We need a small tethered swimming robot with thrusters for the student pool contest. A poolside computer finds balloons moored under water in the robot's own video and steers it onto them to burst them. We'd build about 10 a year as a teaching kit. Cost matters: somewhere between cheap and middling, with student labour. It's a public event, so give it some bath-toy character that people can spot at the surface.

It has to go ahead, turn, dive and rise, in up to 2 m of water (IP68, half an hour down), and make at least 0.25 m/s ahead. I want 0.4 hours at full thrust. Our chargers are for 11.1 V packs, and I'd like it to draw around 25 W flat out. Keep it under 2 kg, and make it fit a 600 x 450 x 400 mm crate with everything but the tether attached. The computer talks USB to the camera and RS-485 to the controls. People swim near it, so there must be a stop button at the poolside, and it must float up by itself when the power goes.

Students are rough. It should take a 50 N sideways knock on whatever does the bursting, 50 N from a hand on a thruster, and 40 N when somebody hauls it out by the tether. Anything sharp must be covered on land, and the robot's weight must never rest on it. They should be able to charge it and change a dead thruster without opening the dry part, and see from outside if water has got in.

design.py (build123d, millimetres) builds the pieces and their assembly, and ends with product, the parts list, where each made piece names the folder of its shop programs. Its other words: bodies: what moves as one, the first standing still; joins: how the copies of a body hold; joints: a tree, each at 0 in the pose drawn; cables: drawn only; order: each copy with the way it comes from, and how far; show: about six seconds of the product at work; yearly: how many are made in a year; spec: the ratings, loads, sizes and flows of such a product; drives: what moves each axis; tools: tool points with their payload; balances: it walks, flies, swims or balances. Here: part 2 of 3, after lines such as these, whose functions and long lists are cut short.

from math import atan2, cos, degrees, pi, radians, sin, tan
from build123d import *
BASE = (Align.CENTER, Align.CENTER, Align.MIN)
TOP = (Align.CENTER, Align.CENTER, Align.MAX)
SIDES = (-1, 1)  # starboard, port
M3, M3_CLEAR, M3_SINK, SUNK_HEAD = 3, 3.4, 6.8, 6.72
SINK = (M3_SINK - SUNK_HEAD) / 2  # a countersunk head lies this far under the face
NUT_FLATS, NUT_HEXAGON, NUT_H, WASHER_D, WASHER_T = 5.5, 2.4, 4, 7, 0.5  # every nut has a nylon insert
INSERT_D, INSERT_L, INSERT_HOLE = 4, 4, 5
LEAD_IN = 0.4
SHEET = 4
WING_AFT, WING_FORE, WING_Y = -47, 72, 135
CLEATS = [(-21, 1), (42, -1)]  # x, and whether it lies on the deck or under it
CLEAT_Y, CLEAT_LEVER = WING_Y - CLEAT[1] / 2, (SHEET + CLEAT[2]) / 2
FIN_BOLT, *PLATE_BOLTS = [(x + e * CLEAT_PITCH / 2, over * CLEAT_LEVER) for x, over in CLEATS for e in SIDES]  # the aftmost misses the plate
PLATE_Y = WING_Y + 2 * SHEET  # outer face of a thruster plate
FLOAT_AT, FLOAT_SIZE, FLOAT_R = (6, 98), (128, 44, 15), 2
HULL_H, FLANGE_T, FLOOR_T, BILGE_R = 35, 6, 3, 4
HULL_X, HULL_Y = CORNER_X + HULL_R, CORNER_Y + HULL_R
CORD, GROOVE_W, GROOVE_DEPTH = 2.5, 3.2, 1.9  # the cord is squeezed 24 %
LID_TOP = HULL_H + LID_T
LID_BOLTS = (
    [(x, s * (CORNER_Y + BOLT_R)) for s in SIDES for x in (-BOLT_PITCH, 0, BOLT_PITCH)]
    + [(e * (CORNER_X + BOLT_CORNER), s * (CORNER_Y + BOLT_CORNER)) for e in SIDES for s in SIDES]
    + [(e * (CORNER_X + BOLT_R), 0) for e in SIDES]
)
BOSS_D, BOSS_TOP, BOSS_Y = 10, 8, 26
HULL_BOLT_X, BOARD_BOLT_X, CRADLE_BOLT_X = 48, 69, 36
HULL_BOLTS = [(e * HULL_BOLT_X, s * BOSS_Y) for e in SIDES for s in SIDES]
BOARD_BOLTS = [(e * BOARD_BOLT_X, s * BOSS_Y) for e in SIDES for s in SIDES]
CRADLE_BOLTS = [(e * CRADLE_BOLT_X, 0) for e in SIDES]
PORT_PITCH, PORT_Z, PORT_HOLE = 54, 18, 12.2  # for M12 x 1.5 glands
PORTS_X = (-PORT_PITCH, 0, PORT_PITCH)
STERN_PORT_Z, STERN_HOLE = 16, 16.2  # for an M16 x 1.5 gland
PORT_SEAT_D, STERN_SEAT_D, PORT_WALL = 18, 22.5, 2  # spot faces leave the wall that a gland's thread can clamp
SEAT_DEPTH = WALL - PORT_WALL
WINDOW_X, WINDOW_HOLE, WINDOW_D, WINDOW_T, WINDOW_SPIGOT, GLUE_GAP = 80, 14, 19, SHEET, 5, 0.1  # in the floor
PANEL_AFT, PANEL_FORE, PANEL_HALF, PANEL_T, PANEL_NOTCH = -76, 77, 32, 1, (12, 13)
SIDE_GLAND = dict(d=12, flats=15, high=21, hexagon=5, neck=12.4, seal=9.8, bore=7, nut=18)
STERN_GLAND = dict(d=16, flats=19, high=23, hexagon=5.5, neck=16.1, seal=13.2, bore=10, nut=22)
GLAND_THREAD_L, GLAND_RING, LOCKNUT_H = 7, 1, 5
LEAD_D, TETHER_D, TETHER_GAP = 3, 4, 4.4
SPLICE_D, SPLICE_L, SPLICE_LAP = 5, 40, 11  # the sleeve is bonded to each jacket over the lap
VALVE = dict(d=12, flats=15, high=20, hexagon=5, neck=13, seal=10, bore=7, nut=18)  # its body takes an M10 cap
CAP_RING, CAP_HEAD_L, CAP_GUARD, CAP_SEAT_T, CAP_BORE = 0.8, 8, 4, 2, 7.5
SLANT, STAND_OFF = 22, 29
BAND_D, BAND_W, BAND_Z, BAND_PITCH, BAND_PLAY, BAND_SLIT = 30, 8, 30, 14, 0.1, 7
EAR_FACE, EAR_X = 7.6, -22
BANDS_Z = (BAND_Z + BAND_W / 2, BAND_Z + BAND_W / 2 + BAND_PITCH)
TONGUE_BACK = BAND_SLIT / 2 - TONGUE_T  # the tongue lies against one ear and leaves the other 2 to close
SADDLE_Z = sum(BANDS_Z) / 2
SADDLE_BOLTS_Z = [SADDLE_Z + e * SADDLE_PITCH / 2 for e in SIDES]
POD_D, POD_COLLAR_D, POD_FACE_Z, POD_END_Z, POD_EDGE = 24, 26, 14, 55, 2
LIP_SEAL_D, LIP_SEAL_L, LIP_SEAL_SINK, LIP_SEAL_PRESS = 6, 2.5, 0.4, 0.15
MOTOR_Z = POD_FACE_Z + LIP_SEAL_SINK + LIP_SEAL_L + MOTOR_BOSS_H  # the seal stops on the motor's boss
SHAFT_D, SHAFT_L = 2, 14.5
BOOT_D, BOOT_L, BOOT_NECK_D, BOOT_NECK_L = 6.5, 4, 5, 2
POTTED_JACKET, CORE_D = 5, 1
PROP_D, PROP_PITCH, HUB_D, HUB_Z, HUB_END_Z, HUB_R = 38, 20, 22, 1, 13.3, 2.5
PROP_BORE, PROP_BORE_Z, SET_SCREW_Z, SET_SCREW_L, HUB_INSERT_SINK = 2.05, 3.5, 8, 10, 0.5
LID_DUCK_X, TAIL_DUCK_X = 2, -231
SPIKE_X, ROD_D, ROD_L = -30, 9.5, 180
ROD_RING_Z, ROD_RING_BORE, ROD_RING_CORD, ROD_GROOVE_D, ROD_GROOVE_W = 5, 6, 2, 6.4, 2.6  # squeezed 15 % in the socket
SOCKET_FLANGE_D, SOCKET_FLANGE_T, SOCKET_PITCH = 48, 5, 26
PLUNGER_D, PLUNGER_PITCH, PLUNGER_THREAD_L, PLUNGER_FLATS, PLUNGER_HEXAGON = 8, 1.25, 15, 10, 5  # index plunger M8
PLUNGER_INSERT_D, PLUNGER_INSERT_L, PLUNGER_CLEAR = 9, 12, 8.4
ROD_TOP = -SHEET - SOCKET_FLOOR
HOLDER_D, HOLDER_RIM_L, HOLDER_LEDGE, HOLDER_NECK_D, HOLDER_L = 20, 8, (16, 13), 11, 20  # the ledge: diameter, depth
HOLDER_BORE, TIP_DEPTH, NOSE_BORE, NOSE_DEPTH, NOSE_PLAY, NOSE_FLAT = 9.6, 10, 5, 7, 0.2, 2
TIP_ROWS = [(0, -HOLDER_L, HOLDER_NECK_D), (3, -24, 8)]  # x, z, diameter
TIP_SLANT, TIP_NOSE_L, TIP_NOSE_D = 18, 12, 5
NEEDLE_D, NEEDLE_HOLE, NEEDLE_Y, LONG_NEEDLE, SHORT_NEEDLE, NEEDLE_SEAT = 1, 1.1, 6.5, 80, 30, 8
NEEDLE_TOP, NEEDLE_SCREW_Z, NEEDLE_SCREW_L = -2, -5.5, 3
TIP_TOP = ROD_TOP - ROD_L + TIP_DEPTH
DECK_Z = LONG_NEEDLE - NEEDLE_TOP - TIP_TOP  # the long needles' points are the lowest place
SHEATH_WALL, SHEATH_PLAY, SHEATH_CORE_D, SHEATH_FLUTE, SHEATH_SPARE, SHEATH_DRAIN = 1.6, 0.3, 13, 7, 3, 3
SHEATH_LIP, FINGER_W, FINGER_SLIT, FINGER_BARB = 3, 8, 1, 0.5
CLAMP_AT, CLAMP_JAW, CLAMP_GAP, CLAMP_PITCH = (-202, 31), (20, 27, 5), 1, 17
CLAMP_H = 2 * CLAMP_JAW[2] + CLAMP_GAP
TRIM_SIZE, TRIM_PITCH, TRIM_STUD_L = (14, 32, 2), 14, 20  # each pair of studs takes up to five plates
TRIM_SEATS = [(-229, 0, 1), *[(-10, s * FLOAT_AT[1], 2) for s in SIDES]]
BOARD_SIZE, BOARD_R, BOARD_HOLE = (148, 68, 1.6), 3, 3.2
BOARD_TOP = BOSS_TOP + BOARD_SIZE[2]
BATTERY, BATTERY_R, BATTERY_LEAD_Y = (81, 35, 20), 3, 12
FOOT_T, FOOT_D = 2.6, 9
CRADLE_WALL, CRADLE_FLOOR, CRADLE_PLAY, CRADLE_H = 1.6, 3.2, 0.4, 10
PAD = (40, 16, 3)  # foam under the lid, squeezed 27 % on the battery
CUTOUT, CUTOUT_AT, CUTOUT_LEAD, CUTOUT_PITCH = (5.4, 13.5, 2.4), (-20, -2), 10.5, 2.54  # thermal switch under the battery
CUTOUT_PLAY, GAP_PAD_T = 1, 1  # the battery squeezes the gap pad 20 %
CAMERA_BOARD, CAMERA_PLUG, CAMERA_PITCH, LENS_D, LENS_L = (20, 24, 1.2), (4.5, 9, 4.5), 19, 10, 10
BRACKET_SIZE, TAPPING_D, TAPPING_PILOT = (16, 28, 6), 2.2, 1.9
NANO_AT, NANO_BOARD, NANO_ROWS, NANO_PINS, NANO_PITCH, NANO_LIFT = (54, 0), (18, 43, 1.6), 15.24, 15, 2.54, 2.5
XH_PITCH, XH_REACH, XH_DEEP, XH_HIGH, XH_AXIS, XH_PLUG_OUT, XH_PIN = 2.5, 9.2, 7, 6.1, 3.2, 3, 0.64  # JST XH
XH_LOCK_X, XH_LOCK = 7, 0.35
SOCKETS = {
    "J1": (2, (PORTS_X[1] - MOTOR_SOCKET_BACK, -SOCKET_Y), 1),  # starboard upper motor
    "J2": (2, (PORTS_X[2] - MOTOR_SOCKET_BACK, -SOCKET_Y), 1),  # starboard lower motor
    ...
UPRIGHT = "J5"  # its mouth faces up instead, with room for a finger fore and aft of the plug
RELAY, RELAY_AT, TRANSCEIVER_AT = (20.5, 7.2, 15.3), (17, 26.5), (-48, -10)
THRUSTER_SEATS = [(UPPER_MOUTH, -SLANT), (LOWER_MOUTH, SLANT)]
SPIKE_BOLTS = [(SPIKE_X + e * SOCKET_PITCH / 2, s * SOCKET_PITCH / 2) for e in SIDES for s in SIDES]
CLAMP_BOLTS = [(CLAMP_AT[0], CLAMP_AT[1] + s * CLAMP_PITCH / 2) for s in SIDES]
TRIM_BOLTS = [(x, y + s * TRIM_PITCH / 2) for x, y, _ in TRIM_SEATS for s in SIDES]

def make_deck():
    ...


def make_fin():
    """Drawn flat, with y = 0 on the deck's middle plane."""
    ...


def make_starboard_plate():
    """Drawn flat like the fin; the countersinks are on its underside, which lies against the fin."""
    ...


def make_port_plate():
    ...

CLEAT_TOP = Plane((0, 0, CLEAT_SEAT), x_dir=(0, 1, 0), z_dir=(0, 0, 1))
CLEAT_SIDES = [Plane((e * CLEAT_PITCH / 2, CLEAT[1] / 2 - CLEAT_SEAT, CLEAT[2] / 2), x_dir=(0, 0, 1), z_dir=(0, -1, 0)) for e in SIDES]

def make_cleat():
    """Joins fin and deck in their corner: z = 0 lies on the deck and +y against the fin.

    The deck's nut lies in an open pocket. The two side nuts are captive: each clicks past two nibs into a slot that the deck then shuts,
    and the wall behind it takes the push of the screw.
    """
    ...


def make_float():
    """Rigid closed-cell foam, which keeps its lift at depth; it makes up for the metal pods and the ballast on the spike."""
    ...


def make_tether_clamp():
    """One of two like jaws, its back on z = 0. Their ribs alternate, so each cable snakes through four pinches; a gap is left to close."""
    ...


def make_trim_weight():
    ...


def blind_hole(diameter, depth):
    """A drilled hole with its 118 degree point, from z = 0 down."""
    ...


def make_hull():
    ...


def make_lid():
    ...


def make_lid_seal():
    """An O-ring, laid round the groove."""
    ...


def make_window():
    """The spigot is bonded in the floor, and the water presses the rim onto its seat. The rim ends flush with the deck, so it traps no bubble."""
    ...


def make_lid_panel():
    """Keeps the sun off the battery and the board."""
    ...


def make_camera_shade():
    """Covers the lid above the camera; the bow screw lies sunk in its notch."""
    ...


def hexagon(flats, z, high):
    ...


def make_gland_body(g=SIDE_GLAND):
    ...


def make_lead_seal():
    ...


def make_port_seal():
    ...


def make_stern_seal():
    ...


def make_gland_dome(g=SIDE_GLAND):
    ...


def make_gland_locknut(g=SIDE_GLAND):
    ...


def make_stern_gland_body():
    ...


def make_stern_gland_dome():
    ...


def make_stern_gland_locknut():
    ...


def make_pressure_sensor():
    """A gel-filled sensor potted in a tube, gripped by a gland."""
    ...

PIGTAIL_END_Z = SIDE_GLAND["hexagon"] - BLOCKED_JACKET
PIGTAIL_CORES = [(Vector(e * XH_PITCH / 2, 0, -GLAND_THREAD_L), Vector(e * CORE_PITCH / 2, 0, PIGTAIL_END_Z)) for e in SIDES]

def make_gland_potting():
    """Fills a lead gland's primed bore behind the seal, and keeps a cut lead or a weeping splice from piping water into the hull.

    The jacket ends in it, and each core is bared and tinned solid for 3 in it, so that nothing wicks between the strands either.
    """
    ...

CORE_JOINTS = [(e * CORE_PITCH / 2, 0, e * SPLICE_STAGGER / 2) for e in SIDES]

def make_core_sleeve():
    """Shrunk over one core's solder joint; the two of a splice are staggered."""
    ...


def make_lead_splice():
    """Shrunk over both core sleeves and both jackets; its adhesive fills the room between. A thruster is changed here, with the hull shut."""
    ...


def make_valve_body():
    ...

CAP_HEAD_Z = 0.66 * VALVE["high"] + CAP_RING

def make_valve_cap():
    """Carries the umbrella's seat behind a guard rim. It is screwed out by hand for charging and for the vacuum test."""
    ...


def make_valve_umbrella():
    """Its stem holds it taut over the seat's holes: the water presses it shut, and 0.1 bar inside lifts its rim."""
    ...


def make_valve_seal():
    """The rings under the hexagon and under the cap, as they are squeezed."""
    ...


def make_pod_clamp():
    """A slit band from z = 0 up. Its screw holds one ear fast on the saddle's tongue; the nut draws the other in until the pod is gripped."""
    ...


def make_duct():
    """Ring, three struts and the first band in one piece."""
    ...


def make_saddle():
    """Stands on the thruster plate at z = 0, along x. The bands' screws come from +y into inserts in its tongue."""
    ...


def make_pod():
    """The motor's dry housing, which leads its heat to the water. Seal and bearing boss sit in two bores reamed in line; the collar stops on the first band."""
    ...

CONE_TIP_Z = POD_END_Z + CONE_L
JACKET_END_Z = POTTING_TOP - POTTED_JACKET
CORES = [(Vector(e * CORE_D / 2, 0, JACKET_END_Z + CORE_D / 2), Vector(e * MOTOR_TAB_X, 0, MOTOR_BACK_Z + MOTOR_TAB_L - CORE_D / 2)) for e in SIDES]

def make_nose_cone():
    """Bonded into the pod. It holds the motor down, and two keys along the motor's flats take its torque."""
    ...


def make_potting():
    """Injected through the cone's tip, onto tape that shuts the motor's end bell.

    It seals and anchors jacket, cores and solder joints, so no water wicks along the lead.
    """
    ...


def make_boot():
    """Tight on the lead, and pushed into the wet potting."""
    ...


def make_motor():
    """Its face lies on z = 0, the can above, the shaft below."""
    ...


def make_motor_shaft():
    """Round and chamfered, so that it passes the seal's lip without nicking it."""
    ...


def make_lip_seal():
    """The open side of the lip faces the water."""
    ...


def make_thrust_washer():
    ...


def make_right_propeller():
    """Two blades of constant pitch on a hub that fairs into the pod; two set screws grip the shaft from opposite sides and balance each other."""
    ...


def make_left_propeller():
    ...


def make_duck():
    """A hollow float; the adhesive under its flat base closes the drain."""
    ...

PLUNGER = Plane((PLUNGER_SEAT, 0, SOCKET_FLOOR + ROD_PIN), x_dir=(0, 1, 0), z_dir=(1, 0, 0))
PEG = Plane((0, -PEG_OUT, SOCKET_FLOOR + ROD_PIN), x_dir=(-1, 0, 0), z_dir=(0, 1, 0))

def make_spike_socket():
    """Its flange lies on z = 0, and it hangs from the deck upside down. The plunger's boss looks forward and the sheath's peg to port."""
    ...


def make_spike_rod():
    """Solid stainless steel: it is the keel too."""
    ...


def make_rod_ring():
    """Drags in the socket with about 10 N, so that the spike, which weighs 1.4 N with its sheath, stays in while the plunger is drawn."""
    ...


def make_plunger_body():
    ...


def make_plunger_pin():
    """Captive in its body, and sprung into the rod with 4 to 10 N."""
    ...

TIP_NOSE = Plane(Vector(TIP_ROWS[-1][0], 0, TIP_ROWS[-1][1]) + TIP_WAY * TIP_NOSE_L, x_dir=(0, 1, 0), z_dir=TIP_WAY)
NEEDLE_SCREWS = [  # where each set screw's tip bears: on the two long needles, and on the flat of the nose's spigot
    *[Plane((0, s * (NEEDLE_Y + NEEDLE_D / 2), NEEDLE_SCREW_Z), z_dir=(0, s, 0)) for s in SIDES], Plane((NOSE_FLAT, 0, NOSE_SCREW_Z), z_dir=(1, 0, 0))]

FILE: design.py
def make_needle_holder():
    """Solid brass: ballast at the foot of the keel. The needles stop in blind holes, and each is changed by one set screw."""
    r, (ledge, ledge_l), neck, c = HOLDER_D / 2, HOLDER_LEDGE, HOLDER_NECK_D / 2, LEAD_IN
    with BuildPart() as holder:
        with BuildSketch(Plane.XZ):
            Polygon((0, 0), (r - c, 0), (r, -c), (r, -HOLDER_RIM_L), (ledge / 2, -ledge_l), (neck, -ledge_l), (neck, -HOLDER_L), (0, -HOLDER_L), align=None)
        revolve(axis=Axis.Z)
        CounterSinkHole(HOLDER_BORE / 2, HOLDER_BORE / 2 + c, TIP_DEPTH, 90)
        with Locations(Location((0, 0, -HOLDER_L), (180, 0, 0))):
            CounterSinkHole(NOSE_BORE / 2, NOSE_BORE / 2 + c, NOSE_DEPTH, 90)
        with Locations(*[Location((0, s * NEEDLE_Y, -ledge_l), (180, 0, 0)) for s in SIDES]):
            add(blind_hole(NEEDLE_HOLE, ledge_l + NEEDLE_TOP), mode=Mode.SUBTRACT)
        with Locations(*[Plane((0, 0, tip.origin.Z), z_dir=tip.z_dir) for tip in NEEDLE_SCREWS]):  # tapped through to the bores
            Cylinder(M3 / 2, HOLDER_D, align=BASE, mode=Mode.SUBTRACT)
    return holder.part


def make_needle_nose():
    """Carries the short needle at its slant and is changed with it; the flat on its spigot points it forward."""
    with BuildPart() as nose:
        for x, z, diameter in TIP_ROWS:
            with BuildSketch(Plane((x, 0, z), x_dir=(0, 1, 0), z_dir=(0, 0, -1))):
                Circle(diameter / 2)
        with BuildSketch(TIP_NOSE):
            Circle(TIP_NOSE_D / 2)
        loft()
        with BuildSketch(Plane.XY.offset(-HOLDER_L)):
            Circle((NOSE_BORE - NOSE_PLAY) / 2)
            with Locations((NOSE_FLAT, 0)):
                Rectangle(NOSE_BORE, NOSE_BORE, align=(Align.MIN, Align.CENTER), mode=Mode.SUBTRACT)
        extrude(amount=NOSE_DEPTH - 0.5)
        with Locations(TIP_NOSE):
            add(blind_hole(NEEDLE_HOLE, NEEDLE_SEAT), mode=Mode.SUBTRACT)
    return nose.part


def needle(length):
    with BuildPart() as wire:
        with BuildSketch(Plane.XZ):
            Polygon((0, 0), (NEEDLE_D / 2, 0), (NEEDLE_D / 2, length - 5), (0.05, length), (0, length), align=None)
        revolve(axis=Axis.Z)
    return wire.part


def make_long_needle():
    return needle(LONG_NEEDLE)


def make_short_needle():
    return needle(SHORT_NEEDLE)


SHORT_POINT = TIP_NOSE.offset(SHORT_NEEDLE - NEEDLE_SEAT).origin


def sheath_section(diameter, wall):
    """A round core with a flute for each needle."""
    with BuildSketch() as section:
        Circle(diameter / 2 + wall)
        SlotCenterToCenter(2 * NEEDLE_Y, SHEATH_FLUTE + 2 * wall, rotation=90)
        with Locations((SHORT_POINT.X / 2, 0)):
            SlotCenterToCenter(SHORT_POINT.X, SHEATH_FLUTE + 2 * wall)
    return section.sketch


def make_needle_sheath():
    """Covers all three points out of the water, and rides on the socket's peg while the robot swims; drawn as it sits on the holder.

    Its shoulder stops on the holder's ledge, so the robot's weight passes the needles by, and the nose keys it in the forward flute.
    Two fingers snap over the holder's top, and let go at about 14 N.
    """
    cup, shoulder, floor = HOLDER_D + 2 * SHEATH_PLAY, -HOLDER_LEDGE[1], NEEDLE_TOP - LONG_NEEDLE - SHEATH_SPARE
    wall, tip = (cup + SHEATH_WALL) / 2, HOLDER_D / 2 - FINGER_BARB
    with BuildPart() as barbs:
        with BuildSketch(Plane.XZ):
            Polygon((wall, tip - wall + LEAD_IN / 2), (wall, SHEATH_LIP), (cup / 2, SHEATH_LIP), (tip, 2 * LEAD_IN), (tip, LEAD_IN / 2), align=None)
        revolve(axis=Axis.Z)
        Box(FINGER_W, 2 * cup, cup, mode=Mode.INTERSECT)
    with BuildPart() as sheath:
        for diameter, bottom in ((cup, shoulder), (SHEATH_CORE_D, floor)):
            extrude(Plane.XY.offset(SHEATH_LIP) * sheath_section(diameter, SHEATH_WALL), bottom - SHEATH_WALL - SHEATH_LIP)
        for diameter, bottom in ((cup, shoulder), (SHEATH_CORE_D, floor)):
            extrude(Plane.XY.offset(SHEATH_LIP) * sheath_section(diameter, 0), bottom - SHEATH_LIP, mode=Mode.SUBTRACT)
        add(barbs.part)
        with Locations((0, 0, shoulder)), GridLocations(FINGER_W + FINGER_SLIT, cup, 2, 2):
            Box(FINGER_SLIT, cup / 2, cup, align=BASE, mode=Mode.SUBTRACT)
        with Locations((0, 0, floor)):  # drains, which let the air out too
            Hole(SHEATH_DRAIN / 2, SHEATH_WALL)
        with Locations((0, 0, floor + SHEATH_DRAIN)):
            Cylinder(SHEATH_DRAIN / 2, 2 * cup, rotation=(90, 0, 0), mode=Mode.SUBTRACT)
    return sheath.part


# ================================================================ inside the hull
def socket_pins(ways):
    return [(k - (ways - 1) / 2) * XH_PITCH for k in range(ways)]


NANO_HOLES = [(s * NANO_ROWS / 2, (k - NANO_PINS // 2) * NANO_PITCH) for s in SIDES for k in range(NANO_PINS)]
CUTOUT_PINS = [(e * CUTOUT_PITCH / 2, -CUTOUT_LEAD) for e in SIDES]


def make_board():
    with BuildPart() as board:
        with BuildSketch():
            RectangleRounded(BOARD_SIZE[0], BOARD_SIZE[1], BOARD_R)
            with Locations(*BOARD_BOLTS, *CRADLE_BOLTS):
                Circle(BOARD_HOLE / 2, mode=Mode.SUBTRACT)
            with Locations(*[(x, y + pin) for ways, (x, y), _ in SOCKETS.values() for pin in socket_pins(ways)],
                           *[(NANO_AT[0] + x, NANO_AT[1] + y) for x, y in NANO_HOLES], *[(CUTOUT_AT[0] + x, CUTOUT_AT[1] + y) for x, y in CUTOUT_PINS]):
                Circle(0.5, mode=Mode.SUBTRACT)
        extrude(amount=BOARD_SIZE[2])
    return board.part


def make_controller():
    """Arduino Nano on its two pin rows; z = 0 is the face of the main board."""
    with BuildPart() as nano:
        with GridLocations(NANO_ROWS, 0, 2, 1):
            Box(NANO_PITCH, NANO_PINS * NANO_PITCH, NANO_LIFT, align=BASE)
        with Locations(*NANO_HOLES):
            Box(XH_PIN, XH_PIN, 3, align=TOP)
        with Locations((0, 0, NANO_LIFT)):
            Box(*NANO_BOARD, align=BASE)
        with Locations((0, 0, NANO_LIFT + NANO_BOARD[2])):
            Box(7, 7, 1.2, rotation=(0, 0, 45), align=BASE)  # processor
            with Locations((0, -NANO_BOARD[1] / 2 + 3, 0)):
                Box(7.7, 9, 4, align=BASE)  # USB socket
            with Locations((0, 10, 0)):
                Box(6, 3.5, 2, align=BASE)  # reset button
            with Locations((0, NANO_BOARD[1] / 2 - NANO_PITCH, 0)):
                Box(3 * NANO_PITCH, 2 * NANO_PITCH, NANO_LIFT, align=BASE)  # header by which the RS-485 bootloader is burnt, once
                with GridLocations(NANO_PITCH, NANO_PITCH, 3, 2):
                    Box(XH_PIN, XH_PIN, 8.5, align=BASE)
    return nano.part


def make_socket(ways, upright=False):
    """Header with its mouth toward +x; two slots key the plug. Its pins bend down at x = 0, or run straight back if it is to stand upright."""
    wide = (ways - 1) * XH_PITCH + 4.9
    with BuildPart() as socket:
        with Locations((XH_REACH, 0, 0)):
            Box(XH_DEEP, wide, XH_HIGH, align=(Align.MAX, Align.CENTER, Align.MIN))
        with Locations((XH_REACH, 0, XH_AXIS)):
            Box(XH_DEEP - 2, wide - 1.5, 4.2, align=(Align.MAX, Align.CENTER, Align.CENTER), mode=Mode.SUBTRACT)
            with GridLocations(0, wide - 3.4, 1, 2):
                Box(XH_DEEP - 2, 1, XH_HIGH, align=(Align.MAX, Align.CENTER, Align.MIN), mode=Mode.SUBTRACT)
        with Locations((XH_LOCK_X, 0, XH_AXIS)):  # windows for the plug's lock
            Box(2, wide, 2, mode=Mode.SUBTRACT)
        with Locations(*[(0, y, XH_AXIS) for y in socket_pins(ways)]):
            if upright:
                Box(2 * (XH_REACH - XH_DEEP), XH_PIN, XH_PIN)
            else:
                Box(XH_PIN, XH_PIN, 2 * XH_AXIS, align=TOP)
                Box(XH_REACH - XH_DEEP, XH_PIN, XH_PIN, align=(Align.MIN, Align.CENTER, Align.MAX))
    return socket.part


def make_plug(ways):
    wide = (ways - 1) * XH_PITCH + 3.4
    with BuildPart() as plug:
        with Locations((XH_REACH + XH_PLUG_OUT, 0, XH_AXIS)):
            Box(XH_DEEP - 2 + XH_PLUG_OUT, wide, 4.2, align=(Align.MAX, Align.CENTER, Align.CENTER))
            Box(1, wide + 1.6, 4.8, align=(Align.MAX, Align.CENTER, Align.CENTER))  # grip
            with GridLocations(0, wide - 1.9, 1, 2):  # keys
                Box(XH_DEEP - 2 + XH_PLUG_OUT, 0.8, 2.8, align=(Align.MAX, Align.CENTER, Align.MIN))
        with BuildSketch(Plane.XY.offset(XH_AXIS)):  # a ramped lock on each side
            with Locations((XH_LOCK_X, 0)):
                Polygon((-0.9, -wide / 2), (0.5, -wide / 2 - XH_LOCK), (0.9, -wide / 2), (0.9, wide / 2), (0.5, wide / 2 + XH_LOCK), (-0.9, wide / 2), align=None)
        extrude(amount=0.8, both=True)
    return plug.part


def make_battery():
    with BuildPart() as battery:
        Box(*BATTERY, align=BASE)
        fillet(battery.edges().filter_by(Axis.X), BATTERY_R)
    return battery.part


def make_thermal_switch():
    """Lies on the board at z = 0, with its leads bent down. Its bimetal needs no supply, so it guards the charge while the robot is off."""
    with BuildPart() as switch:
        Box(*CUTOUT, align=BASE)
        fillet(switch.edges().filter_by(Axis.Y), 0.5)
        with Locations(*[(x, y, CUTOUT[2] / 2) for x, y in CUTOUT_PINS]):
            Box(XH_PIN, XH_PIN, CUTOUT[2] / 2 + 3, align=TOP)
            Box(XH_PIN, CUTOUT_LEAD, XH_PIN, align=(Align.CENTER, Align.MIN, Align.MAX))
    return switch.part


def make_relay():
    """Drawn without its pins. It cuts the motor rail when its loop up the tether opens."""
    with BuildPart() as relay:
        Box(*RELAY, align=BASE)
        fillet(relay.edges().filter_by(Axis.Z), 0.5)
    return relay.part


def make_transceiver():
    """In an SO-8 case, soldered flat on the board."""
    with BuildPart() as chip:
        Box(4.9, 3.9, 1.7, align=BASE)
        with GridLocations(1.27, 4.9, 4, 2):
            Box(0.4, 1.1, 0.2, align=BASE)
    return chip.part


def make_gap_pad():
    """Leads the battery's heat into the thermal switch."""
    with BuildPart() as pad:
        Box(CUTOUT[0], CUTOUT[1], GAP_PAD_T, align=BASE)
    return pad.part


def make_battery_pad():
    with BuildPart() as pad:
        with BuildSketch():
            RectangleRounded(PAD[0], PAD[1], 3)
        extrude(amount=PAD[2])
    return pad.part


def make_battery_cradle():
    long, wide = BATTERY[0] + 2 * CRADLE_PLAY, BATTERY[1] + 2 * CRADLE_PLAY
    with BuildPart() as cradle:
        with BuildSketch():
            RectangleRounded(long + 2 * CRADLE_WALL, wide + 2 * CRADLE_WALL, CRADLE_WALL)
        extrude(amount=CRADLE_H)
        with Locations((0, 0, CRADLE_FLOOR)):
            Box(long, wide, CRADLE_H, align=BASE, mode=Mode.SUBTRACT)
        with Locations(*[(x, y, CRADLE_FLOOR) for x, y in CRADLE_BOLTS]):  # the screws lie sunk under the battery
            CounterSinkHole(M3_CLEAR / 2, M3_SINK / 2, counter_sink_angle=90)
        with BuildSketch():  # window for the thermal switch and its leads
            with Locations(CUTOUT_AT):
                RectangleRounded(CUTOUT[0] + 2 * CUTOUT_PLAY, 2 * (CUTOUT_LEAD + 2 * CUTOUT_PLAY), CUTOUT_PLAY)
        extrude(amount=CRADLE_FLOOR, mode=Mode.SUBTRACT)
    return cradle.part


def make_camera():
    """The front of its board lies on z = 0, and it looks along +z."""
    with BuildPart() as camera:
        Box(*CAMERA_BOARD, align=TOP)
        with GridLocations(0, CAMERA_PITCH, 1, 2):
            Hole(TAPPING_D / 2 + 0.1)
        Cylinder(LENS_D / 2, LENS_L, align=BASE)
        with Locations((0, 0, LENS_L)):
            Cone(2, 3.5, 1, align=TOP, mode=Mode.SUBTRACT)
        with Locations((0, 0, -CAMERA_BOARD[2])):
            Box(*CAMERA_PLUG, align=TOP)  # its keyed USB plug
    return camera.part


def make_camera_bracket():
    """Stands on the board's two front screws and holds the camera face down over the window; in hull coordinates, with z = 0 on the board."""
    with BuildPart() as bracket:
        with BuildSketch():
            with Locations((WINDOW_X, 0)):
                RectangleRounded(FOOT_D, 2 * BOSS_Y + FOOT_D, 2)
            with Locations(*[((BOARD_BOLT_X + WINDOW_X) / 2, s * BOSS_Y) for s in SIDES]):
                SlotCenterToCenter(WINDOW_X - BOARD_BOLT_X, FOOT_D - 1)
            with Locations(*BOARD_BOLTS[2:]):
                Circle(M3_CLEAR / 2, mode=Mode.SUBTRACT)
        extrude(amount=FOOT_T)
        with BuildSketch():
            with Locations((WINDOW_X, 0)):
                RectangleRounded(BRACKET_SIZE[0], BRACKET_SIZE[1], 2)
        extrude(amount=BRACKET_SIZE[2])
        with Locations((WINDOW_X, 0, BRACKET_SIZE[2])):
            CounterSinkHole(LENS_D / 2 + 0.3, LENS_D / 2 + 0.3 + LEAD_IN, counter_sink_angle=90)
            with GridLocations(0, CAMERA_PITCH, 1, 2):
                Hole(TAPPING_PILOT / 2)
    return bracket.part


# ================================================================ standard parts
def make_pan_screw(length, d=M3, head=5.6, high=2.4):
    with BuildPart() as screw:
        Cylinder(head / 2, high, align=BASE)
        fillet(screw.edges().group_by(Axis.Z)[-1], 0.55 * high)
        Cylinder(d / 2, length, align=TOP)
        chamfer(screw.edges().group_by(Axis.Z)[0], 0.12 * d)
        with Locations((0, 0, high)), PolarLocations(0, 2, angular_range=180):
            Box(d, 0.2 * d, high / 2, align=TOP, mode=Mode.SUBTRACT)
    return screw.part


def make_sunk_screw(length):
    with BuildPart() as screw:
        with BuildSketch(Plane.XZ):
            Polygon((0, 0), (0, -length), (M3 / 2 - 0.3, -length), (M3 / 2, 0.3 - length), (M3 / 2, (M3 - SUNK_HEAD) / 2), (SUNK_HEAD / 2, 0), align=None)
        revolve(axis=Axis.Z)
        with BuildSketch():
            RegularPolygon(1, 6, major_radius=False)
        extrude(amount=-1.2, mode=Mode.SUBTRACT)
    return screw.part


def make_set_screw(length):
    with BuildPart() as screw:
        Cylinder(M3 / 2, length, align=TOP)
        chamfer(screw.edges().group_by(Axis.Z)[0], 0.36)
        with BuildSketch():
            RegularPolygon(0.75, 6, major_radius=False)
        extrude(amount=-min(2, 0.4 * length), mode=Mode.SUBTRACT)
    return screw.part


def make_nut():
    with BuildPart() as nut:
        add(hexagon(NUT_FLATS, 0, NUT_HEXAGON))
        with Locations((0, 0, NUT_HEXAGON)):
            Cone(2.6, 2.2, NUT_H - NUT_HEXAGON, align=BASE)
        Hole(M3 / 2)
    return nut.part


def make_washer():
    with BuildPart() as washer:
        Cylinder(WASHER_D / 2, WASHER_T, align=BASE)
        Hole(1.6)
    return washer.part


def make_insert(thread=M3, outside=INSERT_D, length=INSERT_L):
    with BuildPart() as insert:
        Cylinder(outside / 2, length, align=TOP)
        Hole(thread / 2)
    return insert.part


# ================================================================ places
DECK = Location((0, 0, DECK_Z))
UP, DOWN = (0, 0, 1), (0, 0, -1)


def at(x, y, z, way=UP, across=None):
    """A place measured from the top of the deck, with the piece's z along way."""
    across = across or ((0, 1, 0) if abs(way[0]) > 0.5 else (1, 0, 0))
    return DECK * Plane((x, y, z), x_dir=across, z_dir=way).location


def thruster_place(side, mouth, slant):
    return at(mouth[0], side * (PLATE_Y + STAND_OFF), mouth[1], (cos(radians(slant)), 0, sin(radians(slant))), (0, side, 0))


def local(x, y, z, way, across):
    return Plane((x, y, z), x_dir=across, z_dir=way).location


THRUSTER_NAMES = ["starboard upper", "starboard lower", "port upper", "port lower"]
THRUSTERS = [(side, thruster_place(side, *seat)) for side in SIDES for seat in THRUSTER_SEATS]
PROPELLERS = ["Right propeller-1", "Left propeller-1", "Left propeller-2", "Right propeller-2"]
PORT_SEATS = [(x, s) for s in SIDES for x in PORTS_X[1:]] + [(PORTS_X[0], s) for s in SIDES]  # four for leads, then sensor and relief valve
SIDE_PORTS = [at(x, s * (HULL_Y - SEAT_DEPTH), PORT_Z, (0, s, 0)) for x, s in PORT_SEATS]
STERN_PORT = at(SEAT_DEPTH - HULL_X, 0, STERN_PORT_Z, (-1, 0, 0))
SOCKET_PLACES = {name: at(x + way * XH_AXIS, y, BOARD_TOP + XH_DEEP - XH_REACH, (-way, 0, 0), UP) if name == UPRIGHT else at(x, y, BOARD_TOP, UP, (way, 0, 0))
                 for name, (_, (x, y), way) in SOCKETS.items()}
# The camera looks straight down, 40 degrees to each side in water: the needles' points lie 23 degrees aft, and a balloon stays in view until it is struck.
CAMERA = at(WINDOW_X, 0, BOARD_TOP + BRACKET_SIZE[2], DOWN)
TIP = at(SPIKE_X, 0, TIP_TOP)
UNDER = -SHEET
SPIKE_SOCKET = at(SPIKE_X, 0, UNDER, DOWN)
OUTBOARD = {s: (0, s, 0) for s in SIDES}
INBOARD = {s: (0, -s, 0) for s in SIDES}
FLAT = (0, -1, 0)  # fins and thruster plates stand with their drawn top face to starboard
CLEAT_PLACES = [at(x, s * CLEAT_Y, (over - 1) * SHEET / 2, (0, 0, over), (s * over, 0, 0)) for s in SIDES for x, over in CLEATS]
FIN_SEATS = [at(FIN_BOLT[0], s * (WING_Y + SHEET), UNDER / 2 + FIN_BOLT[1], OUTBOARD[s]) for s in SIDES]
PLATE_SEATS = [at(x, s * PLATE_Y, UNDER / 2 + z, OUTBOARD[s]) for s in SIDES for x, z in PLATE_BOLTS]
DECK_SEATS = [place * local(0, 0, -SHEET, DOWN, (1, 0, 0)) for place in CLEAT_PLACES]
ON_WASHER = Location((0, 0, WASHER_T))
TRIM_PLATES = [(x, y, UNDER - k * TRIM_SIZE[2]) for x, y, plates in TRIM_SEATS for k in range(plates)]
TRIM_NUTS = [(x, y + s * TRIM_PITCH / 2, UNDER - plates * TRIM_SIZE[2]) for x, y, plates in TRIM_SEATS for s in SIDES]
SPLICES = [at(*point, way, Vector(way).cross(Vector(UP))) for point, way in (
    ((48, -111, 19), (10, -4, 0)), ((60, -98, 24), (1, -10, 2)), ((23, 121, 38), (5, 6, 0)), ((58, 120, 35), (5, 6, 0)))]

if __name__ == "__main__":
    screw_8, screw_16, screw_20 = (make_pan_screw(n) for n in (8, 16, 20))
    set_screw, needle_screw, stud = (make_set_screw(n) for n in (SET_SCREW_L, NEEDLE_SCREW_L, TRIM_STUD_L))
    cleat, pad, jaw, weight, splice = make_cleat(), make_float(), make_tether_clamp(), make_trim_weight(), make_lead_splice()
    nut, washer, insert, sunk_8, sunk_14 = make_nut(), make_washer(), make_insert(), make_sunk_screw(8), make_sunk_screw(14)
    fin, duck, long_needle, board_screw = make_fin(), make_duck(), make_long_needle(), make_pan_screw(5)
    duct, clamp, saddle, pod, cone, boot = make_duct(), make_pod_clamp(), make_saddle(), make_pod(), make_nose_cone(), make_boot()
    motor, shaft, lip_seal, thrust_washer, potting = make_motor(), make_motor_shaft(), make_lip_seal(), make_thrust_washer(), make_potting()
    right, left, camera_screw = make_right_propeller(), make_left_propeller(), make_pan_screw(6.5, TAPPING_D, 4.2, 1.8)
    gland, dome, locknut, lead_seal, gland_potting = make_gland_body(), make_gland_dome(), make_gland_locknut(), make_lead_seal(), make_gland_potting()
    motor_socket, motor_plug, core_sleeve = make_socket(2), make_plug(2), make_core_sleeve()
    assembly = Compound(children=[
        DECK * make_deck(),  # Deck-1
        at(0, -WING_Y, UNDER / 2, FLAT) * fin,  # Fin-1
        at(0, WING_Y + SHEET, UNDER / 2, FLAT) * fin,  # Fin-2
        at(0, SHEET - PLATE_Y, UNDER / 2, FLAT) * make_starboard_plate(),  # Starboard plate-1
        at(0, PLATE_Y, UNDER / 2, FLAT) * make_port_plate(),  # Port plate-1
        *[place * cleat for place in CLEAT_PLACES],  # Cleat
        *[place * seat.location * nut for place in CLEAT_PLACES for seat in (CLEAT_TOP, *CLEAT_SIDES)],  # Cleat nut
        *[seat * washer for seat in DECK_SEATS],  # Cleat washer
        *[seat * ON_WASHER * screw_16 for seat in DECK_SEATS],  # Cleat screw
        *[seat * washer for seat in FIN_SEATS],  # Fin washer
        *[seat * ON_WASHER * screw_16 for seat in FIN_SEATS],  # Fin screw
        *[seat * washer for seat in PLATE_SEATS],  # Plate washer
        *[seat * ON_WASHER * screw_20 for seat in PLATE_SEATS],  # Plate screw
        *[at(FLOAT_AT[0], s * FLOAT_AT[1], 0) * pad for s in SIDES],  # Float
        at(*CLAMP_AT, CLAMP_H, DOWN, (-1, 0, 0)) * jaw,  # Tether clamp-1
        at(*CLAMP_AT, 0) * jaw,  # Tether clamp-2
        *[at(x, y, CLAMP_H) * screw_20 for x, y in CLAMP_BOLTS],  # Tether screw
        *[at(x, y, UNDER, DOWN) * nut for x, y in CLAMP_BOLTS],  # Tether nut
        *[at(x, y, UNDER, DOWN) * insert for x, y in TRIM_BOLTS],  # Trim insert
        *[at(x, y, -TRIM_STUD_L, DOWN) * stud for x, y in TRIM_BOLTS],  # Trim screw
        *[at(*place, DOWN) * weight for place in TRIM_PLATES],  # Trim weight
        *[at(*place, DOWN) * nut for place in TRIM_NUTS],  # Trim nut
        DECK * make_hull(),  # Hull-1
        *[at(x, y, HULL_H) * insert for x, y in LID_BOLTS],  # Lid insert
        *[at(x, y, BOSS_TOP) * insert for x, y in BOARD_BOLTS + CRADLE_BOLTS],  # Boss insert
        *[at(x, y, 0, DOWN) * insert for x, y in HULL_BOLTS],  # Floor insert
        *[at(x, y, UNDER, DOWN) * screw_8 for x, y in HULL_BOLTS],  # Hull screw
        at(WINDOW_X, 0, 0, DOWN) * make_window(),  # Window-1
        at(0, 0, HULL_H - GROOVE_DEPTH + CORD / 2) * make_lid_seal(),  # Lid seal-1
        at(0, 0, HULL_H) * make_lid(),  # Lid-1
        *[at(x, y, LID_TOP) * washer for x, y in LID_BOLTS],  # Lid washer
        *[at(x, y, LID_TOP + WASHER_T) * screw_8 for x, y in LID_BOLTS],  # Lid screw
        at(0, 0, LID_TOP) * make_lid_panel(),  # Lid panel-1
        at(0, 0, LID_TOP) * make_camera_shade(),  # Camera shade-1
        at(LID_DUCK_X, 0, LID_TOP + PANEL_T) * duck,  # Duck-1
        at(TAIL_DUCK_X, 0, 0) * duck,  # Duck-2
        *[port * gland for port in SIDE_PORTS[:4]],  # Lead gland body
        *[port * dome for port in SIDE_PORTS[:4]],  # Lead gland dome
        *[port * locknut for port in SIDE_PORTS[:4]],  # Lead gland locknut
        *[port * lead_seal for port in SIDE_PORTS[:4]],  # Lead gland seal
        *[port * gland_potting for port in SIDE_PORTS[:4]],  # Gland potting
        SIDE_PORTS[4] * gland,  # Port gland body-1
        SIDE_PORTS[4] * dome,  # Port gland dome-1
        SIDE_PORTS[4] * locknut,  # Port gland locknut-1
        SIDE_PORTS[4] * make_port_seal(),  # Port gland seal-1
        SIDE_PORTS[4] * make_pressure_sensor(),  # Pressure sensor-1
        SIDE_PORTS[5] * make_valve_body(),  # Relief valve body-1
        SIDE_PORTS[5] * make_valve_cap(),  # Relief valve cap-1
        SIDE_PORTS[5] * make_valve_umbrella(),  # Relief valve umbrella-1
        SIDE_PORTS[5] * make_valve_seal(),  # Relief valve seal-1
        SIDE_PORTS[5] * locknut,  # Relief valve locknut-1
        STERN_PORT * make_stern_gland_body(),  # Stern gland body-1
        STERN_PORT * make_stern_gland_dome(),  # Stern gland dome-1
        STERN_PORT * make_stern_gland_locknut(),  # Stern gland locknut-1
        STERN_PORT * make_stern_seal(),  # Stern gland seal-1

        at(0, 0, BOSS_TOP) * make_board(),  # Board-1
        *[at(x, y, BOARD_TOP) * board_screw for x, y in BOARD_BOLTS[:2]],  # Board screw
        *[at(x, y, BOARD_TOP + FOOT_T) * screw_8 for x, y in BOARD_BOLTS[2:]],  # Foot screw
        *[at(x, y, BOARD_TOP + CRADLE_FLOOR - SINK) * sunk_8 for x, y in CRADLE_BOLTS],  # Cradle screw
        at(*NANO_AT, BOARD_TOP) * make_controller(),  # Controller-1
        *[SOCKET_PLACES[j] * motor_socket for j in ("J1", "J2", "J3", "J4")],  # Motor socket
        *[SOCKET_PLACES[j] * motor_plug for j in ("J1", "J2", "J3", "J4")],  # Motor plug
        SOCKET_PLACES["J5"] * make_socket(5, upright=True),  # Battery socket-1
        SOCKET_PLACES["J5"] * make_plug(5),  # Battery plug-1
        SOCKET_PLACES["J6"] * make_socket(7),  # Tether socket-1
        SOCKET_PLACES["J6"] * make_plug(7),  # Tether plug-1
        SOCKET_PLACES["J7"] * make_socket(4),  # Sensor socket-1
        SOCKET_PLACES["J7"] * make_plug(4),  # Sensor plug-1
        at(0, 0, BOARD_TOP) * make_battery_cradle(),  # Battery cradle-1
        at(*CUTOUT_AT, BOARD_TOP) * make_thermal_switch(),  # Thermal switch-1
        at(*RELAY_AT, BOARD_TOP) * make_relay(),  # Relay-1
        at(*TRANSCEIVER_AT, BOARD_TOP) * make_transceiver(),  # Transceiver-1
        at(*CUTOUT_AT, BOARD_TOP + CUTOUT[2]) * make_gap_pad(),  # Gap pad-1
        at(0, 0, BOARD_TOP + CRADLE_FLOOR) * make_battery(),  # Battery-1
        at(0, 0, HULL_H, DOWN) * make_battery_pad(),  # Battery pad-1
        at(0, 0, BOARD_TOP) * make_camera_bracket(),  # Camera bracket-1
        CAMERA * make_camera(),  # Camera-1
        *[CAMERA * local(0, s * CAMERA_PITCH / 2, -CAMERA_BOARD[2], DOWN, (1, 0, 0)) * camera_screw for s in SIDES],  # Camera screw
        *[place * duct for _, place in THRUSTERS],  # Duct
        *[place * Location((0, 0, BAND_Z + BAND_PITCH)) * clamp for _, place in THRUSTERS],  # Pod clamp
        *[place * local(-STAND_OFF, 0, SADDLE_Z, (1, 0, 0), (0, 0, -s)) * saddle for s, place in THRUSTERS],  # Saddle
        *[place * local(EAR_X, s * TONGUE_BACK, z, (0, -s, 0), UP) * insert for s, place in THRUSTERS for z in BANDS_Z],  # Tongue insert
        *[place * local(-STAND_OFF, 0, z, (-1, 0, 0), UP) * insert for _, place in THRUSTERS for z in SADDLE_BOLTS_Z],  # Saddle insert
        *[place * local(-STAND_OFF - SHEET + SINK, 0, z, (-1, 0, 0), UP) * sunk_8 for _, place in THRUSTERS for z in SADDLE_BOLTS_Z],  # Saddle screw
        *[place * local(EAR_X, s * EAR_FACE, z, (0, s, 0), UP) * screw_20 for s, place in THRUSTERS for z in BANDS_Z],  # Band screw
        *[place * local(EAR_X, -s * EAR_FACE, z, (0, -s, 0), UP) * nut for s, place in THRUSTERS for z in BANDS_Z],  # Band nut
        *[place * pod for _, place in THRUSTERS],  # Pod
        *[place * cone for _, place in THRUSTERS],  # Nose cone
        *[place * potting for _, place in THRUSTERS],  # Potting
        *[place * Location((0, 0, CONE_TIP_Z)) * boot for _, place in THRUSTERS],  # Boot
        *[place * splice for place in SPLICES],  # Lead splice
        *[place * Location(joint) * core_sleeve for place in SPLICES for joint in CORE_JOINTS],  # Core sleeve
        *[place * Location((0, 0, POD_FACE_Z + LIP_SEAL_SINK)) * lip_seal for _, place in THRUSTERS],  # Lip seal
        *[place * Location((0, 0, MOTOR_Z)) * motor for _, place in THRUSTERS],  # Motor
        *[place * Location((0, 0, MOTOR_Z)) * shaft for _, place in THRUSTERS],  # Motor shaft
        *[place * Location((0, 0, HUB_END_Z + 0.1)) * thrust_washer for _, place in THRUSTERS],  # Thrust washer
        *[THRUSTERS[k][1] * right for k in (0, 3)],  # Right propeller
        *[THRUSTERS[k][1] * left for k in (1, 2)],  # Left propeller
        *[place * local(e * (HUB_D / 2 - HUB_INSERT_SINK), 0, SET_SCREW_Z, (e, 0, 0), UP) * insert for _, place in THRUSTERS for e in SIDES],  # Hub insert
        *[place * local(e * (SHAFT_D / 2 + SET_SCREW_L), 0, SET_SCREW_Z, (e, 0, 0), UP) * set_screw for _, place in THRUSTERS for e in SIDES],  # Set screw
        SPIKE_SOCKET * make_spike_socket(),  # Spike socket-1
        *[at(x, y, -SINK) * sunk_14 for x, y in SPIKE_BOLTS],  # Socket screw
        *[at(x, y, UNDER - SOCKET_FLANGE_T, DOWN) * nut for x, y in SPIKE_BOLTS],  # Socket nut
        at(SPIKE_X, 0, ROD_TOP) * make_spike_rod(),  # Spike rod-1
        at(SPIKE_X, 0, ROD_TOP - ROD_RING_Z) * make_rod_ring(),  # Rod ring-1
        SPIKE_SOCKET * PLUNGER.location * make_insert(PLUNGER_D, PLUNGER_INSERT_D, PLUNGER_INSERT_L),  # Plunger insert-1
        SPIKE_SOCKET * PLUNGER.location * make_plunger_body(),  # Plunger body-1
        SPIKE_SOCKET * PLUNGER.location * make_plunger_pin(),  # Plunger pin-1
        SPIKE_SOCKET * PEG.location * make_needle_sheath(),  # Needle sheath-1
        TIP * make_needle_holder(),  # Needle holder-1
        TIP * make_needle_nose(),  # Needle nose-1
        *[TIP * tip.offset(NEEDLE_SCREW_L).location * needle_screw for tip in NEEDLE_SCREWS],  # Needle screw
        *[at(SPIKE_X, s * NEEDLE_Y, TIP_TOP + NEEDLE_TOP, DOWN) * long_needle for s in SIDES],  # Long needle
        TIP * TIP_NOSE.offset(-NEEDLE_SEAT).location * make_short_needle(),  # Short needle-1
    ])


# ================================================================ product
def made(folder, material, finish):
    return {"folder": folder, "material": material, "finish": finish}


def bought(name, material, finish, grams, **more):
    return {"bought": name, "material": material, "finish": finish, "grams": grams, **more}


def standard(name):
    return {"bought": name, "material": "stainless steel 304", "finish": "stainless steel"}


def bulkhead_threads(g):
    """The entry thread of a gland or valve, and its locknut's."""
    return ({"male": True, "d": g["d"], "pitch": 1.5, "from": [0, 0, GLAND_RING], "to": [0, 0, -GLAND_THREAD_L]},
            {"male": False, "d": g["d"], "pitch": 1.5, "from": [0, 0, -PORT_WALL], "to": [0, 0, -PORT_WALL - LOCKNUT_H]})


def gland_pieces(kind, name, g, grams):
    entry, nut = bulkhead_threads(g)
    return {f"{kind} gland body": bought(name, "PA6", BLACK, grams[0], threads=[entry]), f"{kind} gland dome": bought(name, "PA6", BLACK, grams[1]),
            f"{kind} gland locknut": bought(name, "PA6", BLACK, grams[2], threads=[nut]), f"{kind} gland seal": bought(name, "rubber NBR", "black rubber", grams[3])}


BLACK, ORANGE, WHITE, RED = "#16171a plastic", "#f7a416 plastic", "#eeeeea plastic", "#c0281e plastic"
MOTOR = "brushed DC motor 180, 12 V, 9000 rpm, stall 16 mN m at 1.4 A, 2 mm stainless shaft"
RELIEF_VALVE = "pressure relief valve M12 x 1.5 with screw-out vent cap, opens at 0.1 bar, nylon, IP68"
CAP_THREAD = {"d": VALVE["seal"], "pitch": 1, "from": [0, 0, CAP_HEAD_Z - CAP_RING], "to": [0, 0, VALVE["hexagon"]]}
INDEX_PLUNGER = "index plunger M8, pin 4, travel 4, no rest position, stainless"

PIECES = {
    "Deck": made("deck", "ABS", BLACK),
    "Fin": made("fin", "ABS", BLACK),
    "Starboard plate": made("starboard_plate", "ABS", BLACK),
    "Port plate": made("port_plate", "ABS", BLACK),
    "Cleat": made("cleat", "PA12", BLACK),
    "Float": made("float", "foam", "#33463f plastic"),
    "Tether clamp": made("tether_clamp", "PETG", BLACK),
    "Trim weight": made("trim_weight", "stainless steel 316", "stainless steel"),
    "Hull": made("hull", "ABS", "#a3adb5 plastic"),
    "Window": made("window", "acrylic", "clear"),
    "Lid": made("lid", "PC", "clear"),
    "Lid panel": made("lid_panel", "ABS", BLACK),
    "Camera shade": made("camera_shade", "ABS", "#33463f plastic"),
    "Duck": made("duck", "PA12", "#e3d80c paint"),
    "Board": made("board", "FR4", "green"),
    "Battery cradle": made("battery_cradle", "PETG", BLACK),
    "Battery pad": made("battery_pad", "foam", "black foam"),
    "Camera bracket": made("camera_bracket", "PETG", BLACK),
    "Duct": made("duct", "PA12", ORANGE),
    "Pod clamp": made("pod_clamp", "PA12", ORANGE),
    "Saddle": made("saddle", "PA12", BLACK),
    "Pod": made("pod", "aluminium 6061-T6", "anodised aluminium"),
    "Nose cone": made("nose_cone", "PA12", "#c3c7cc paint"),
    "Right propeller": made("right_propeller", "PA12", ORANGE),
    "Left propeller": made("left_propeller", "PA12", ORANGE),
    "Spike socket": made("spike_socket", "PA12", BLACK),
    "Needle sheath": made("needle_sheath", "PA12", ORANGE),
    "Spike rod": made("spike_rod", "stainless steel 316", "#1c7d45 paint"),
    "Needle holder": made("needle_holder", "brass C360", "#f7a416 paint") | {"threads": [
        {"male": False, "d": M3, "pitch": 0.5, "from": list(tip.offset(NEEDLE_SCREW_L).origin), "to": list(tip.origin)} for tip in NEEDLE_SCREWS]},
    "Needle nose": made("needle_nose", "resin", ORANGE),
    "Motor": bought(MOTOR, "steel", "zinc steel", 31),
    "Motor shaft": bought(MOTOR, "stainless steel 420", "steel", 1.2),
    "Lip seal": bought("rotary shaft seal 2 x 6 x 2.5, NBR, greased", "rubber NBR", "black rubber", 0.1),
    "Thrust washer": bought("acetal thrust washer 2.2 x 10 x 0.5", "acetal (POM)", WHITE, 0.05),
    "Potting": bought("two-part polyurethane potting resin for underwater cable joints, 1.5 ml", "resin", BLACK, 1.5),
    "Boot": bought("cable strain-relief sleeve for a 3 mm cable, 6 long", "rubber CR", "black rubber", 0.2),
    "Gland potting": bought("two-part polyurethane potting resin for underwater cable joints, 0.5 ml", "resin", BLACK, 0.6),
    "Lead splice": bought("adhesive-lined heat-shrink sleeve 6 to 2 mm, 40 long", "rubber EPDM", "black rubber", 0.6),
    "Core sleeve": bought("adhesive-lined heat-shrink sleeve 2.4 to 0.8 mm, 8 long", "rubber EPDM", "black rubber", 0.02),
    "Rod ring": {"bought": "ORING 6x2", "material": "rubber EPDM", "finish": "black rubber"},
    "Plunger insert": {"bought": "INSERT M8x12"},
    "Plunger body": bought(INDEX_PLUNGER, "stainless steel 303", "stainless steel", 6,
                           threads=[{"male": True, "d": PLUNGER_D, "pitch": PLUNGER_PITCH, "from": [0, 0, -1], "to": [0, 0, -PLUNGER_THREAD_L]}]),
    "Plunger pin": bought(INDEX_PLUNGER, "stainless steel 303", BLACK, 6),  # with a nylon knob
    "Lid seal": bought("O-ring 168 x 2.5, silicone", "silicone", "black rubber", 3),
    **gland_pieces("Lead", "cable gland M12 x 1.5, reducing insert for a cable of 2 to 5 mm, nylon, IP68", SIDE_GLAND, (2, 1.3, 1, 1)),
    **gland_pieces("Port", "cable gland M12 x 1.5, cable 3.5 to 7 mm, nylon, IP68", SIDE_GLAND, (2, 1.3, 1, 0.6)),
    **gland_pieces("Stern", "cable gland M16 x 1.5, insert for two cables of 4 mm, nylon, IP68", STERN_GLAND, (3.3, 2.1, 1.3, 1.8)),
    "Pressure sensor": bought("water pressure sensor MS5837-02BA in a 7 mm probe, I2C, 3.3 V", "acetal (POM)", WHITE, 2),
    "Relief valve body": bought(RELIEF_VALVE, "PA6", BLACK, 1.5, threads=[bulkhead_threads(VALVE)[0], CAP_THREAD | {"male": False}]),
    "Relief valve locknut": bought(RELIEF_VALVE, "PA6", BLACK, 1, threads=[bulkhead_threads(VALVE)[1]]),
    "Relief valve cap": bought(RELIEF_VALVE, "PA6", BLACK, 1, threads=[CAP_THREAD | {"male": True}]),
    "Relief valve umbrella": bought(RELIEF_VALVE, "silicone", "black rubber", 0.1),
    "Relief valve seal": bought(RELIEF_VALVE, "rubber NBR", "black rubber", 0.1),
    "Thermal switch": bought("bimetal thermal switch TB02, opens at 45 C, 2 A", "PBT-GF30", WHITE, 0.5),
    "Relay": bought("relay, one make contact 6 A, 12 V coil, 20.5 x 7.2 x 15.3", "PBT-GF30", BLACK, 4),
    "Transceiver": bought("RS-485 transceiver, 5 V, SO-8", "resin", BLACK, 0.1),
    "Gap pad": bought("self-adhesive silicone thermal pad 13.5 x 5.4 x 1, 3 W/m K", "silicone", "grey rubber", 0.2),
    "Controller": bought("Arduino Nano v3 module, 5 V", "FR4", "#0f6f86 plastic", 7),
    "Camera": bought("USB camera module 24 x 20, 720p, 120 degree lens, 5 V 0.6 W", "FR4", BLACK, 5),
    "Battery": bought("lithium polymer battery 3S 11.1 V 1300 mAh 20C with protection and balancing board and thermistor", "lithium polymer", "#d9cf2a plastic", 112),
    "Motor socket": bought("JST XH header S2B-XH-A, 3 A", "PA6", WHITE, 0.3),
    "Motor plug": bought("JST XH plug XHP-2, 3 A", "PA6", WHITE, 0.2),
    "Battery socket": bought("JST XH header B5B-XH-A, top entry, two pins a pole, 6 A", "PA6", WHITE, 0.7),
    "Battery plug": bought("JST XH plug XHP-5, two pins a pole, 6 A", "PA6", WHITE, 0.5),
    "Tether socket": bought("JST XH header S7B-XH-A, 3 A", "PA6", WHITE, 0.9),
    "Tether plug": bought("JST XH plug XHP-7, 3 A", "PA6", WHITE, 0.7),
    "Sensor socket": bought("JST XH header S4B-XH-A, 3 A", "PA6", WHITE, 0.6),
    "Sensor plug": bought("JST XH plug XHP-4, 3 A", "PA6", WHITE, 0.4),
    "Long needle": bought("stainless needle 1 x 80, spring-hard", "stainless spring steel 301", "stainless steel", 0.5),
    "Short needle": bought("stainless needle 1 x 30, spring-hard", "stainless spring steel 301", "stainless steel", 0.2),
    "Board screw": standard("ISO7045 M3x5"),
    **{name: standard("ISO7045 M3x8") for name in ("Lid screw", "Hull screw", "Foot screw")},
    **{name: standard("ISO7045 M3x16") for name in ("Fin screw", "Cleat screw")},
    **{name: standard("ISO7045 M3x20") for name in ("Plate screw", "Band screw", "Tether screw")},
    "Saddle screw": standard("ISO10642 M3x8"),  # fitted with thread locker
    "Cradle screw": standard("ISO10642 M3x8"),
    "Socket screw": standard("ISO10642 M3x14"),
    "Trim screw": standard("ISO4026 M3x20"),  # a stud, fitted with thread locker
    "Needle screw": standard("ISO4026 M3x3"),
    "Set screw": standard("ISO4026 M3x10"),  # fitted with thread locker
    "Camera screw": standard("TAPPING 2.2x6.5"),
    **{name: standard("ISO7089 M3") for name in ("Lid washer", "Cleat washer", "Fin washer", "Plate washer")},
    **{name: standard("ISO10511 M3") for name in ("Cleat nut", "Trim nut", "Tether nut", "Band nut", "Socket nut")},
    **{name: {"bought": "INSERT M3x4"} for name in ("Lid insert", "Boss insert", "Floor insert", "Saddle insert", "Tongue insert", "Hub insert", "Trim insert")},
}


def copies(name, count, first=1):
    return [f"{name}-{k}" for k in range(first, first + count)]


def spot(place, x=0, y=0, z=0):
    return list((place * Location((x, y, z))).position)


def heading(place, x=0, y=0, z=0):
    return list(Vector(spot(place, x, y, z)) - place.position)


def put(names, way=None, travel=30):
    step = {"put": [names] if isinstance(names, str) else names}
    return step | {"from": list(way), "travel": travel} if way else step


def lowered(names, slide):
    """Lowered into the open hull, then pushed home."""
    return {"put": [names], "path": [list(slide), [0, 0, 45]]}


# ---- Cables
def station(place, point, way):
    return Vector(spot(place, *point)), Vector(heading(place, *way))


def cable(diameter, finish, *stations):
    """Stations are (point, direction), or plain points over the deck that the cable swings through freely."""
    points = [s[0] if len(s) == 2 else Vector(spot(DECK, *s)) for s in stations]
    legs = [(b - a).normalized() for a, b in zip(points, points[1:])]
    ways = [s[1] if len(s) == 2 else legs[k - 1] + legs[min(k, len(legs) - 1)] for k, s in enumerate(stations)]
    return {"d": diameter, "finish": finish, "through": [["frame", list(p), list(w.normalized())] for p, w in zip(points, ways)]}


def from_plug(name, y=0):
    return station(SOCKET_PLACES[name], (XH_REACH + XH_PLUG_OUT, y, XH_AXIS), (1, 0, 0))


def through_gland(port, g, y=0):
    return [station(port, (0, y, z), UP) for z in (0, g["high"])]


def through_clamp(side):
    return [station(at(*CLAMP_AT, CLAMP_H / 2), (e * CLAMP_JAW[0] / 2, side * TETHER_GAP / 2, 0), (-1, 0, 0)) for e in (1, -1)]


def in_splice(k, end, x=0):
    """Where a jacket ends in a splice: -1 is the pigtail's, 1 the thruster lead's."""
    return station(SPLICES[k], (x, 0, end * (SPLICE_L / 2 - SPLICE_LAP)), UP)


def splice_mouth(k, end):
    return station(SPLICES[k], (0, 0, end * SPLICE_L / 2), UP)


PIGTAIL_LOOPS = [[(5, -84, 19)], [], [(2, 87, 29)], [(41, 92, 32)]]
LEAD_LOOPS = [
    [(86, -126, 11), (104, -135, 0), (123, -154, -9), (113, -173, -9), (88, -173, -1)],
    [(71, -129, 32), (100, -127, 43), (108, -139, 46), (104, -152, 39), (78, -153, 21), (66, -162, 1), (48, -172, -2)],
    [(55, 150, 43), (85, 161, 48), (119, 168, 52), (153, 174, 51), (166, 179, 36), (150, 179, 21), (108, 175, 5), (85, 172, 2)],
    [(86, 145, 38), (112, 149, 41), (155, 151, 41), (190, 155, 28), (202, 160, 8), (185, 166, -10), (120, 171, -17), (68, 172, -12), (45, 172, -5)],
]
CABLES = [
    # each pigtail's two cores, from their plug through the resin in the gland to the end of the jacket
    *[cable(CORE_D, finish, from_plug(f"J{k + 1}", -side * mouth.X), station(SIDE_PORTS[k], mouth, UP), station(SIDE_PORTS[k], jacket, jacket - mouth))
      for k, (side, _) in enumerate(THRUSTERS) for (mouth, jacket), finish in zip(PIGTAIL_CORES, (BLACK, RED))],
    *[cable(LEAD_D, WHITE, *[station(SIDE_PORTS[k], (0, 0, z), UP) for z in (PIGTAIL_END_Z, SIDE_GLAND["high"])], *PIGTAIL_LOOPS[k],
            splice_mouth(k, -1), in_splice(k, -1)) for k in range(4)],
    # the cores in each splice, each soldered inside its own sleeve
    *[cable(CORE_D, finish, in_splice(k, -1, x), in_splice(k, 1, x)) for k in range(4) for (x, _, _), finish in zip(CORE_JOINTS, (BLACK, RED))],
    *[cable(LEAD_D, WHITE, in_splice(k, 1), splice_mouth(k, 1), *LEAD_LOOPS[k],
            *[station(place, (0, 0, z), DOWN) for z in (CONE_TIP_Z + BOOT_L, JACKET_END_Z)]) for k, (_, place) in enumerate(THRUSTERS)],
    # each lead's two cores, from the end of its jacket to the motor's tabs
    *[cable(CORE_D, finish, *[station(place, end, tab - jacket) for end in (jacket, tab)])
      for _, place in THRUSTERS for (jacket, tab), finish in zip(CORES, (BLACK, RED))],
    # the tether; small floats along its length make it weightless in the water
    cable(TETHER_D, WHITE, from_plug("J6"), *through_gland(STERN_PORT, STERN_GLAND, TETHER_GAP / 2), (-142, 13, 13), (-168, 29, 9), *through_clamp(1),
          (-227, 50, 4), (-232, 88, 2), (-250, 103, 0), (-275, 76, -4), (-313, -6, -14), (-363, -16, -24), (-413, -36, -34), (-436, -80, -42), (-448, -120, -50), (-480, -130, -58)),
    cable(TETHER_D, WHITE, station(CAMERA, (-CAMERA_PLUG[0] / 2, 0, -CAMERA_BOARD[2] - CAMERA_PLUG[2] / 2), (-1, 0, 0)),
          (63, -5, 21), (42, -22, 27), (0, -27, 29), (-36, -24, 28), (-64, -8, 22),
          *through_gland(STERN_PORT, STERN_GLAND, -TETHER_GAP / 2), (-142, 7, 17), (-170, 24, 10), *through_clamp(-1), (-238, 34, 3), (-270, 39, 2.5), (-335, 17, -6), (-411, 1, -20)),
    cable(2, BLACK, from_plug("J7"), station(SIDE_PORTS[4], (0, 0, -GLAND_THREAD_L), UP)),
    # the battery's leads: two for each pole, and the thermistor's between them
    *[cable(1.6, finish, from_plug("J5", pin), (-52, BATTERY_LEAD_Y + pin, 27), station(DECK, (-BATTERY[0] / 2, BATTERY_LEAD_Y + 0.7 * pin, BOARD_TOP + CRADLE_FLOOR + 14), (1, 0, 0)))
      for pin, finish in zip(socket_pins(5), (BLACK, BLACK, WHITE, RED, RED))],
]


# ---- Order of assembly
def thruster_steps(k):
    side, place = THRUSTERS[k]
    n, pair = k + 1, 2 * k + 1
    nose, mouth, out, inward = heading(place, z=1), heading(place, z=-1), heading(place, x=1), heading(place, x=-1)
    return [
        {"group": f"saddle {n}", "steps": [put(f"Saddle-{n}"), put(copies("Saddle insert", 2, pair), inward, 10),
                                           put(copies("Tongue insert", 2, pair), heading(place, y=-side), 10)]},
        {"group": f"propeller {n}", "steps": [put(PROPELLERS[k]), put(f"Hub insert-{pair}", inward, 10), put(f"Hub insert-{pair + 1}", out, 10)]},
        {"group": f"thruster {n}", "steps": [
            put(f"Pod-{n}"), put([f"Motor-{n}", f"Motor shaft-{n}"], nose, 55), put(f"Lip seal-{n}", mouth, 15),
            put(f"Nose cone-{n}", nose, 20), put(f"Potting-{n}") | {"in_place": "poured"}, put(f"Boot-{n}", nose, 10), put(f"Thrust washer-{n}", mouth, 15),
            put(f"@propeller {n}", mouth, 15), put(f"Set screw-{pair}", inward, 15), put(f"Set screw-{pair + 1}", out, 15),
            put(f"Duct-{n}", nose, 72), put(f"Pod clamp-{n}", nose, 30),
            put(f"@saddle {n}", inward, 15), put(copies("Band screw", 2, pair), heading(place, y=side), 35),
            put(copies("Band nut", 2, pair), heading(place, y=-side), 15)]},
    ]
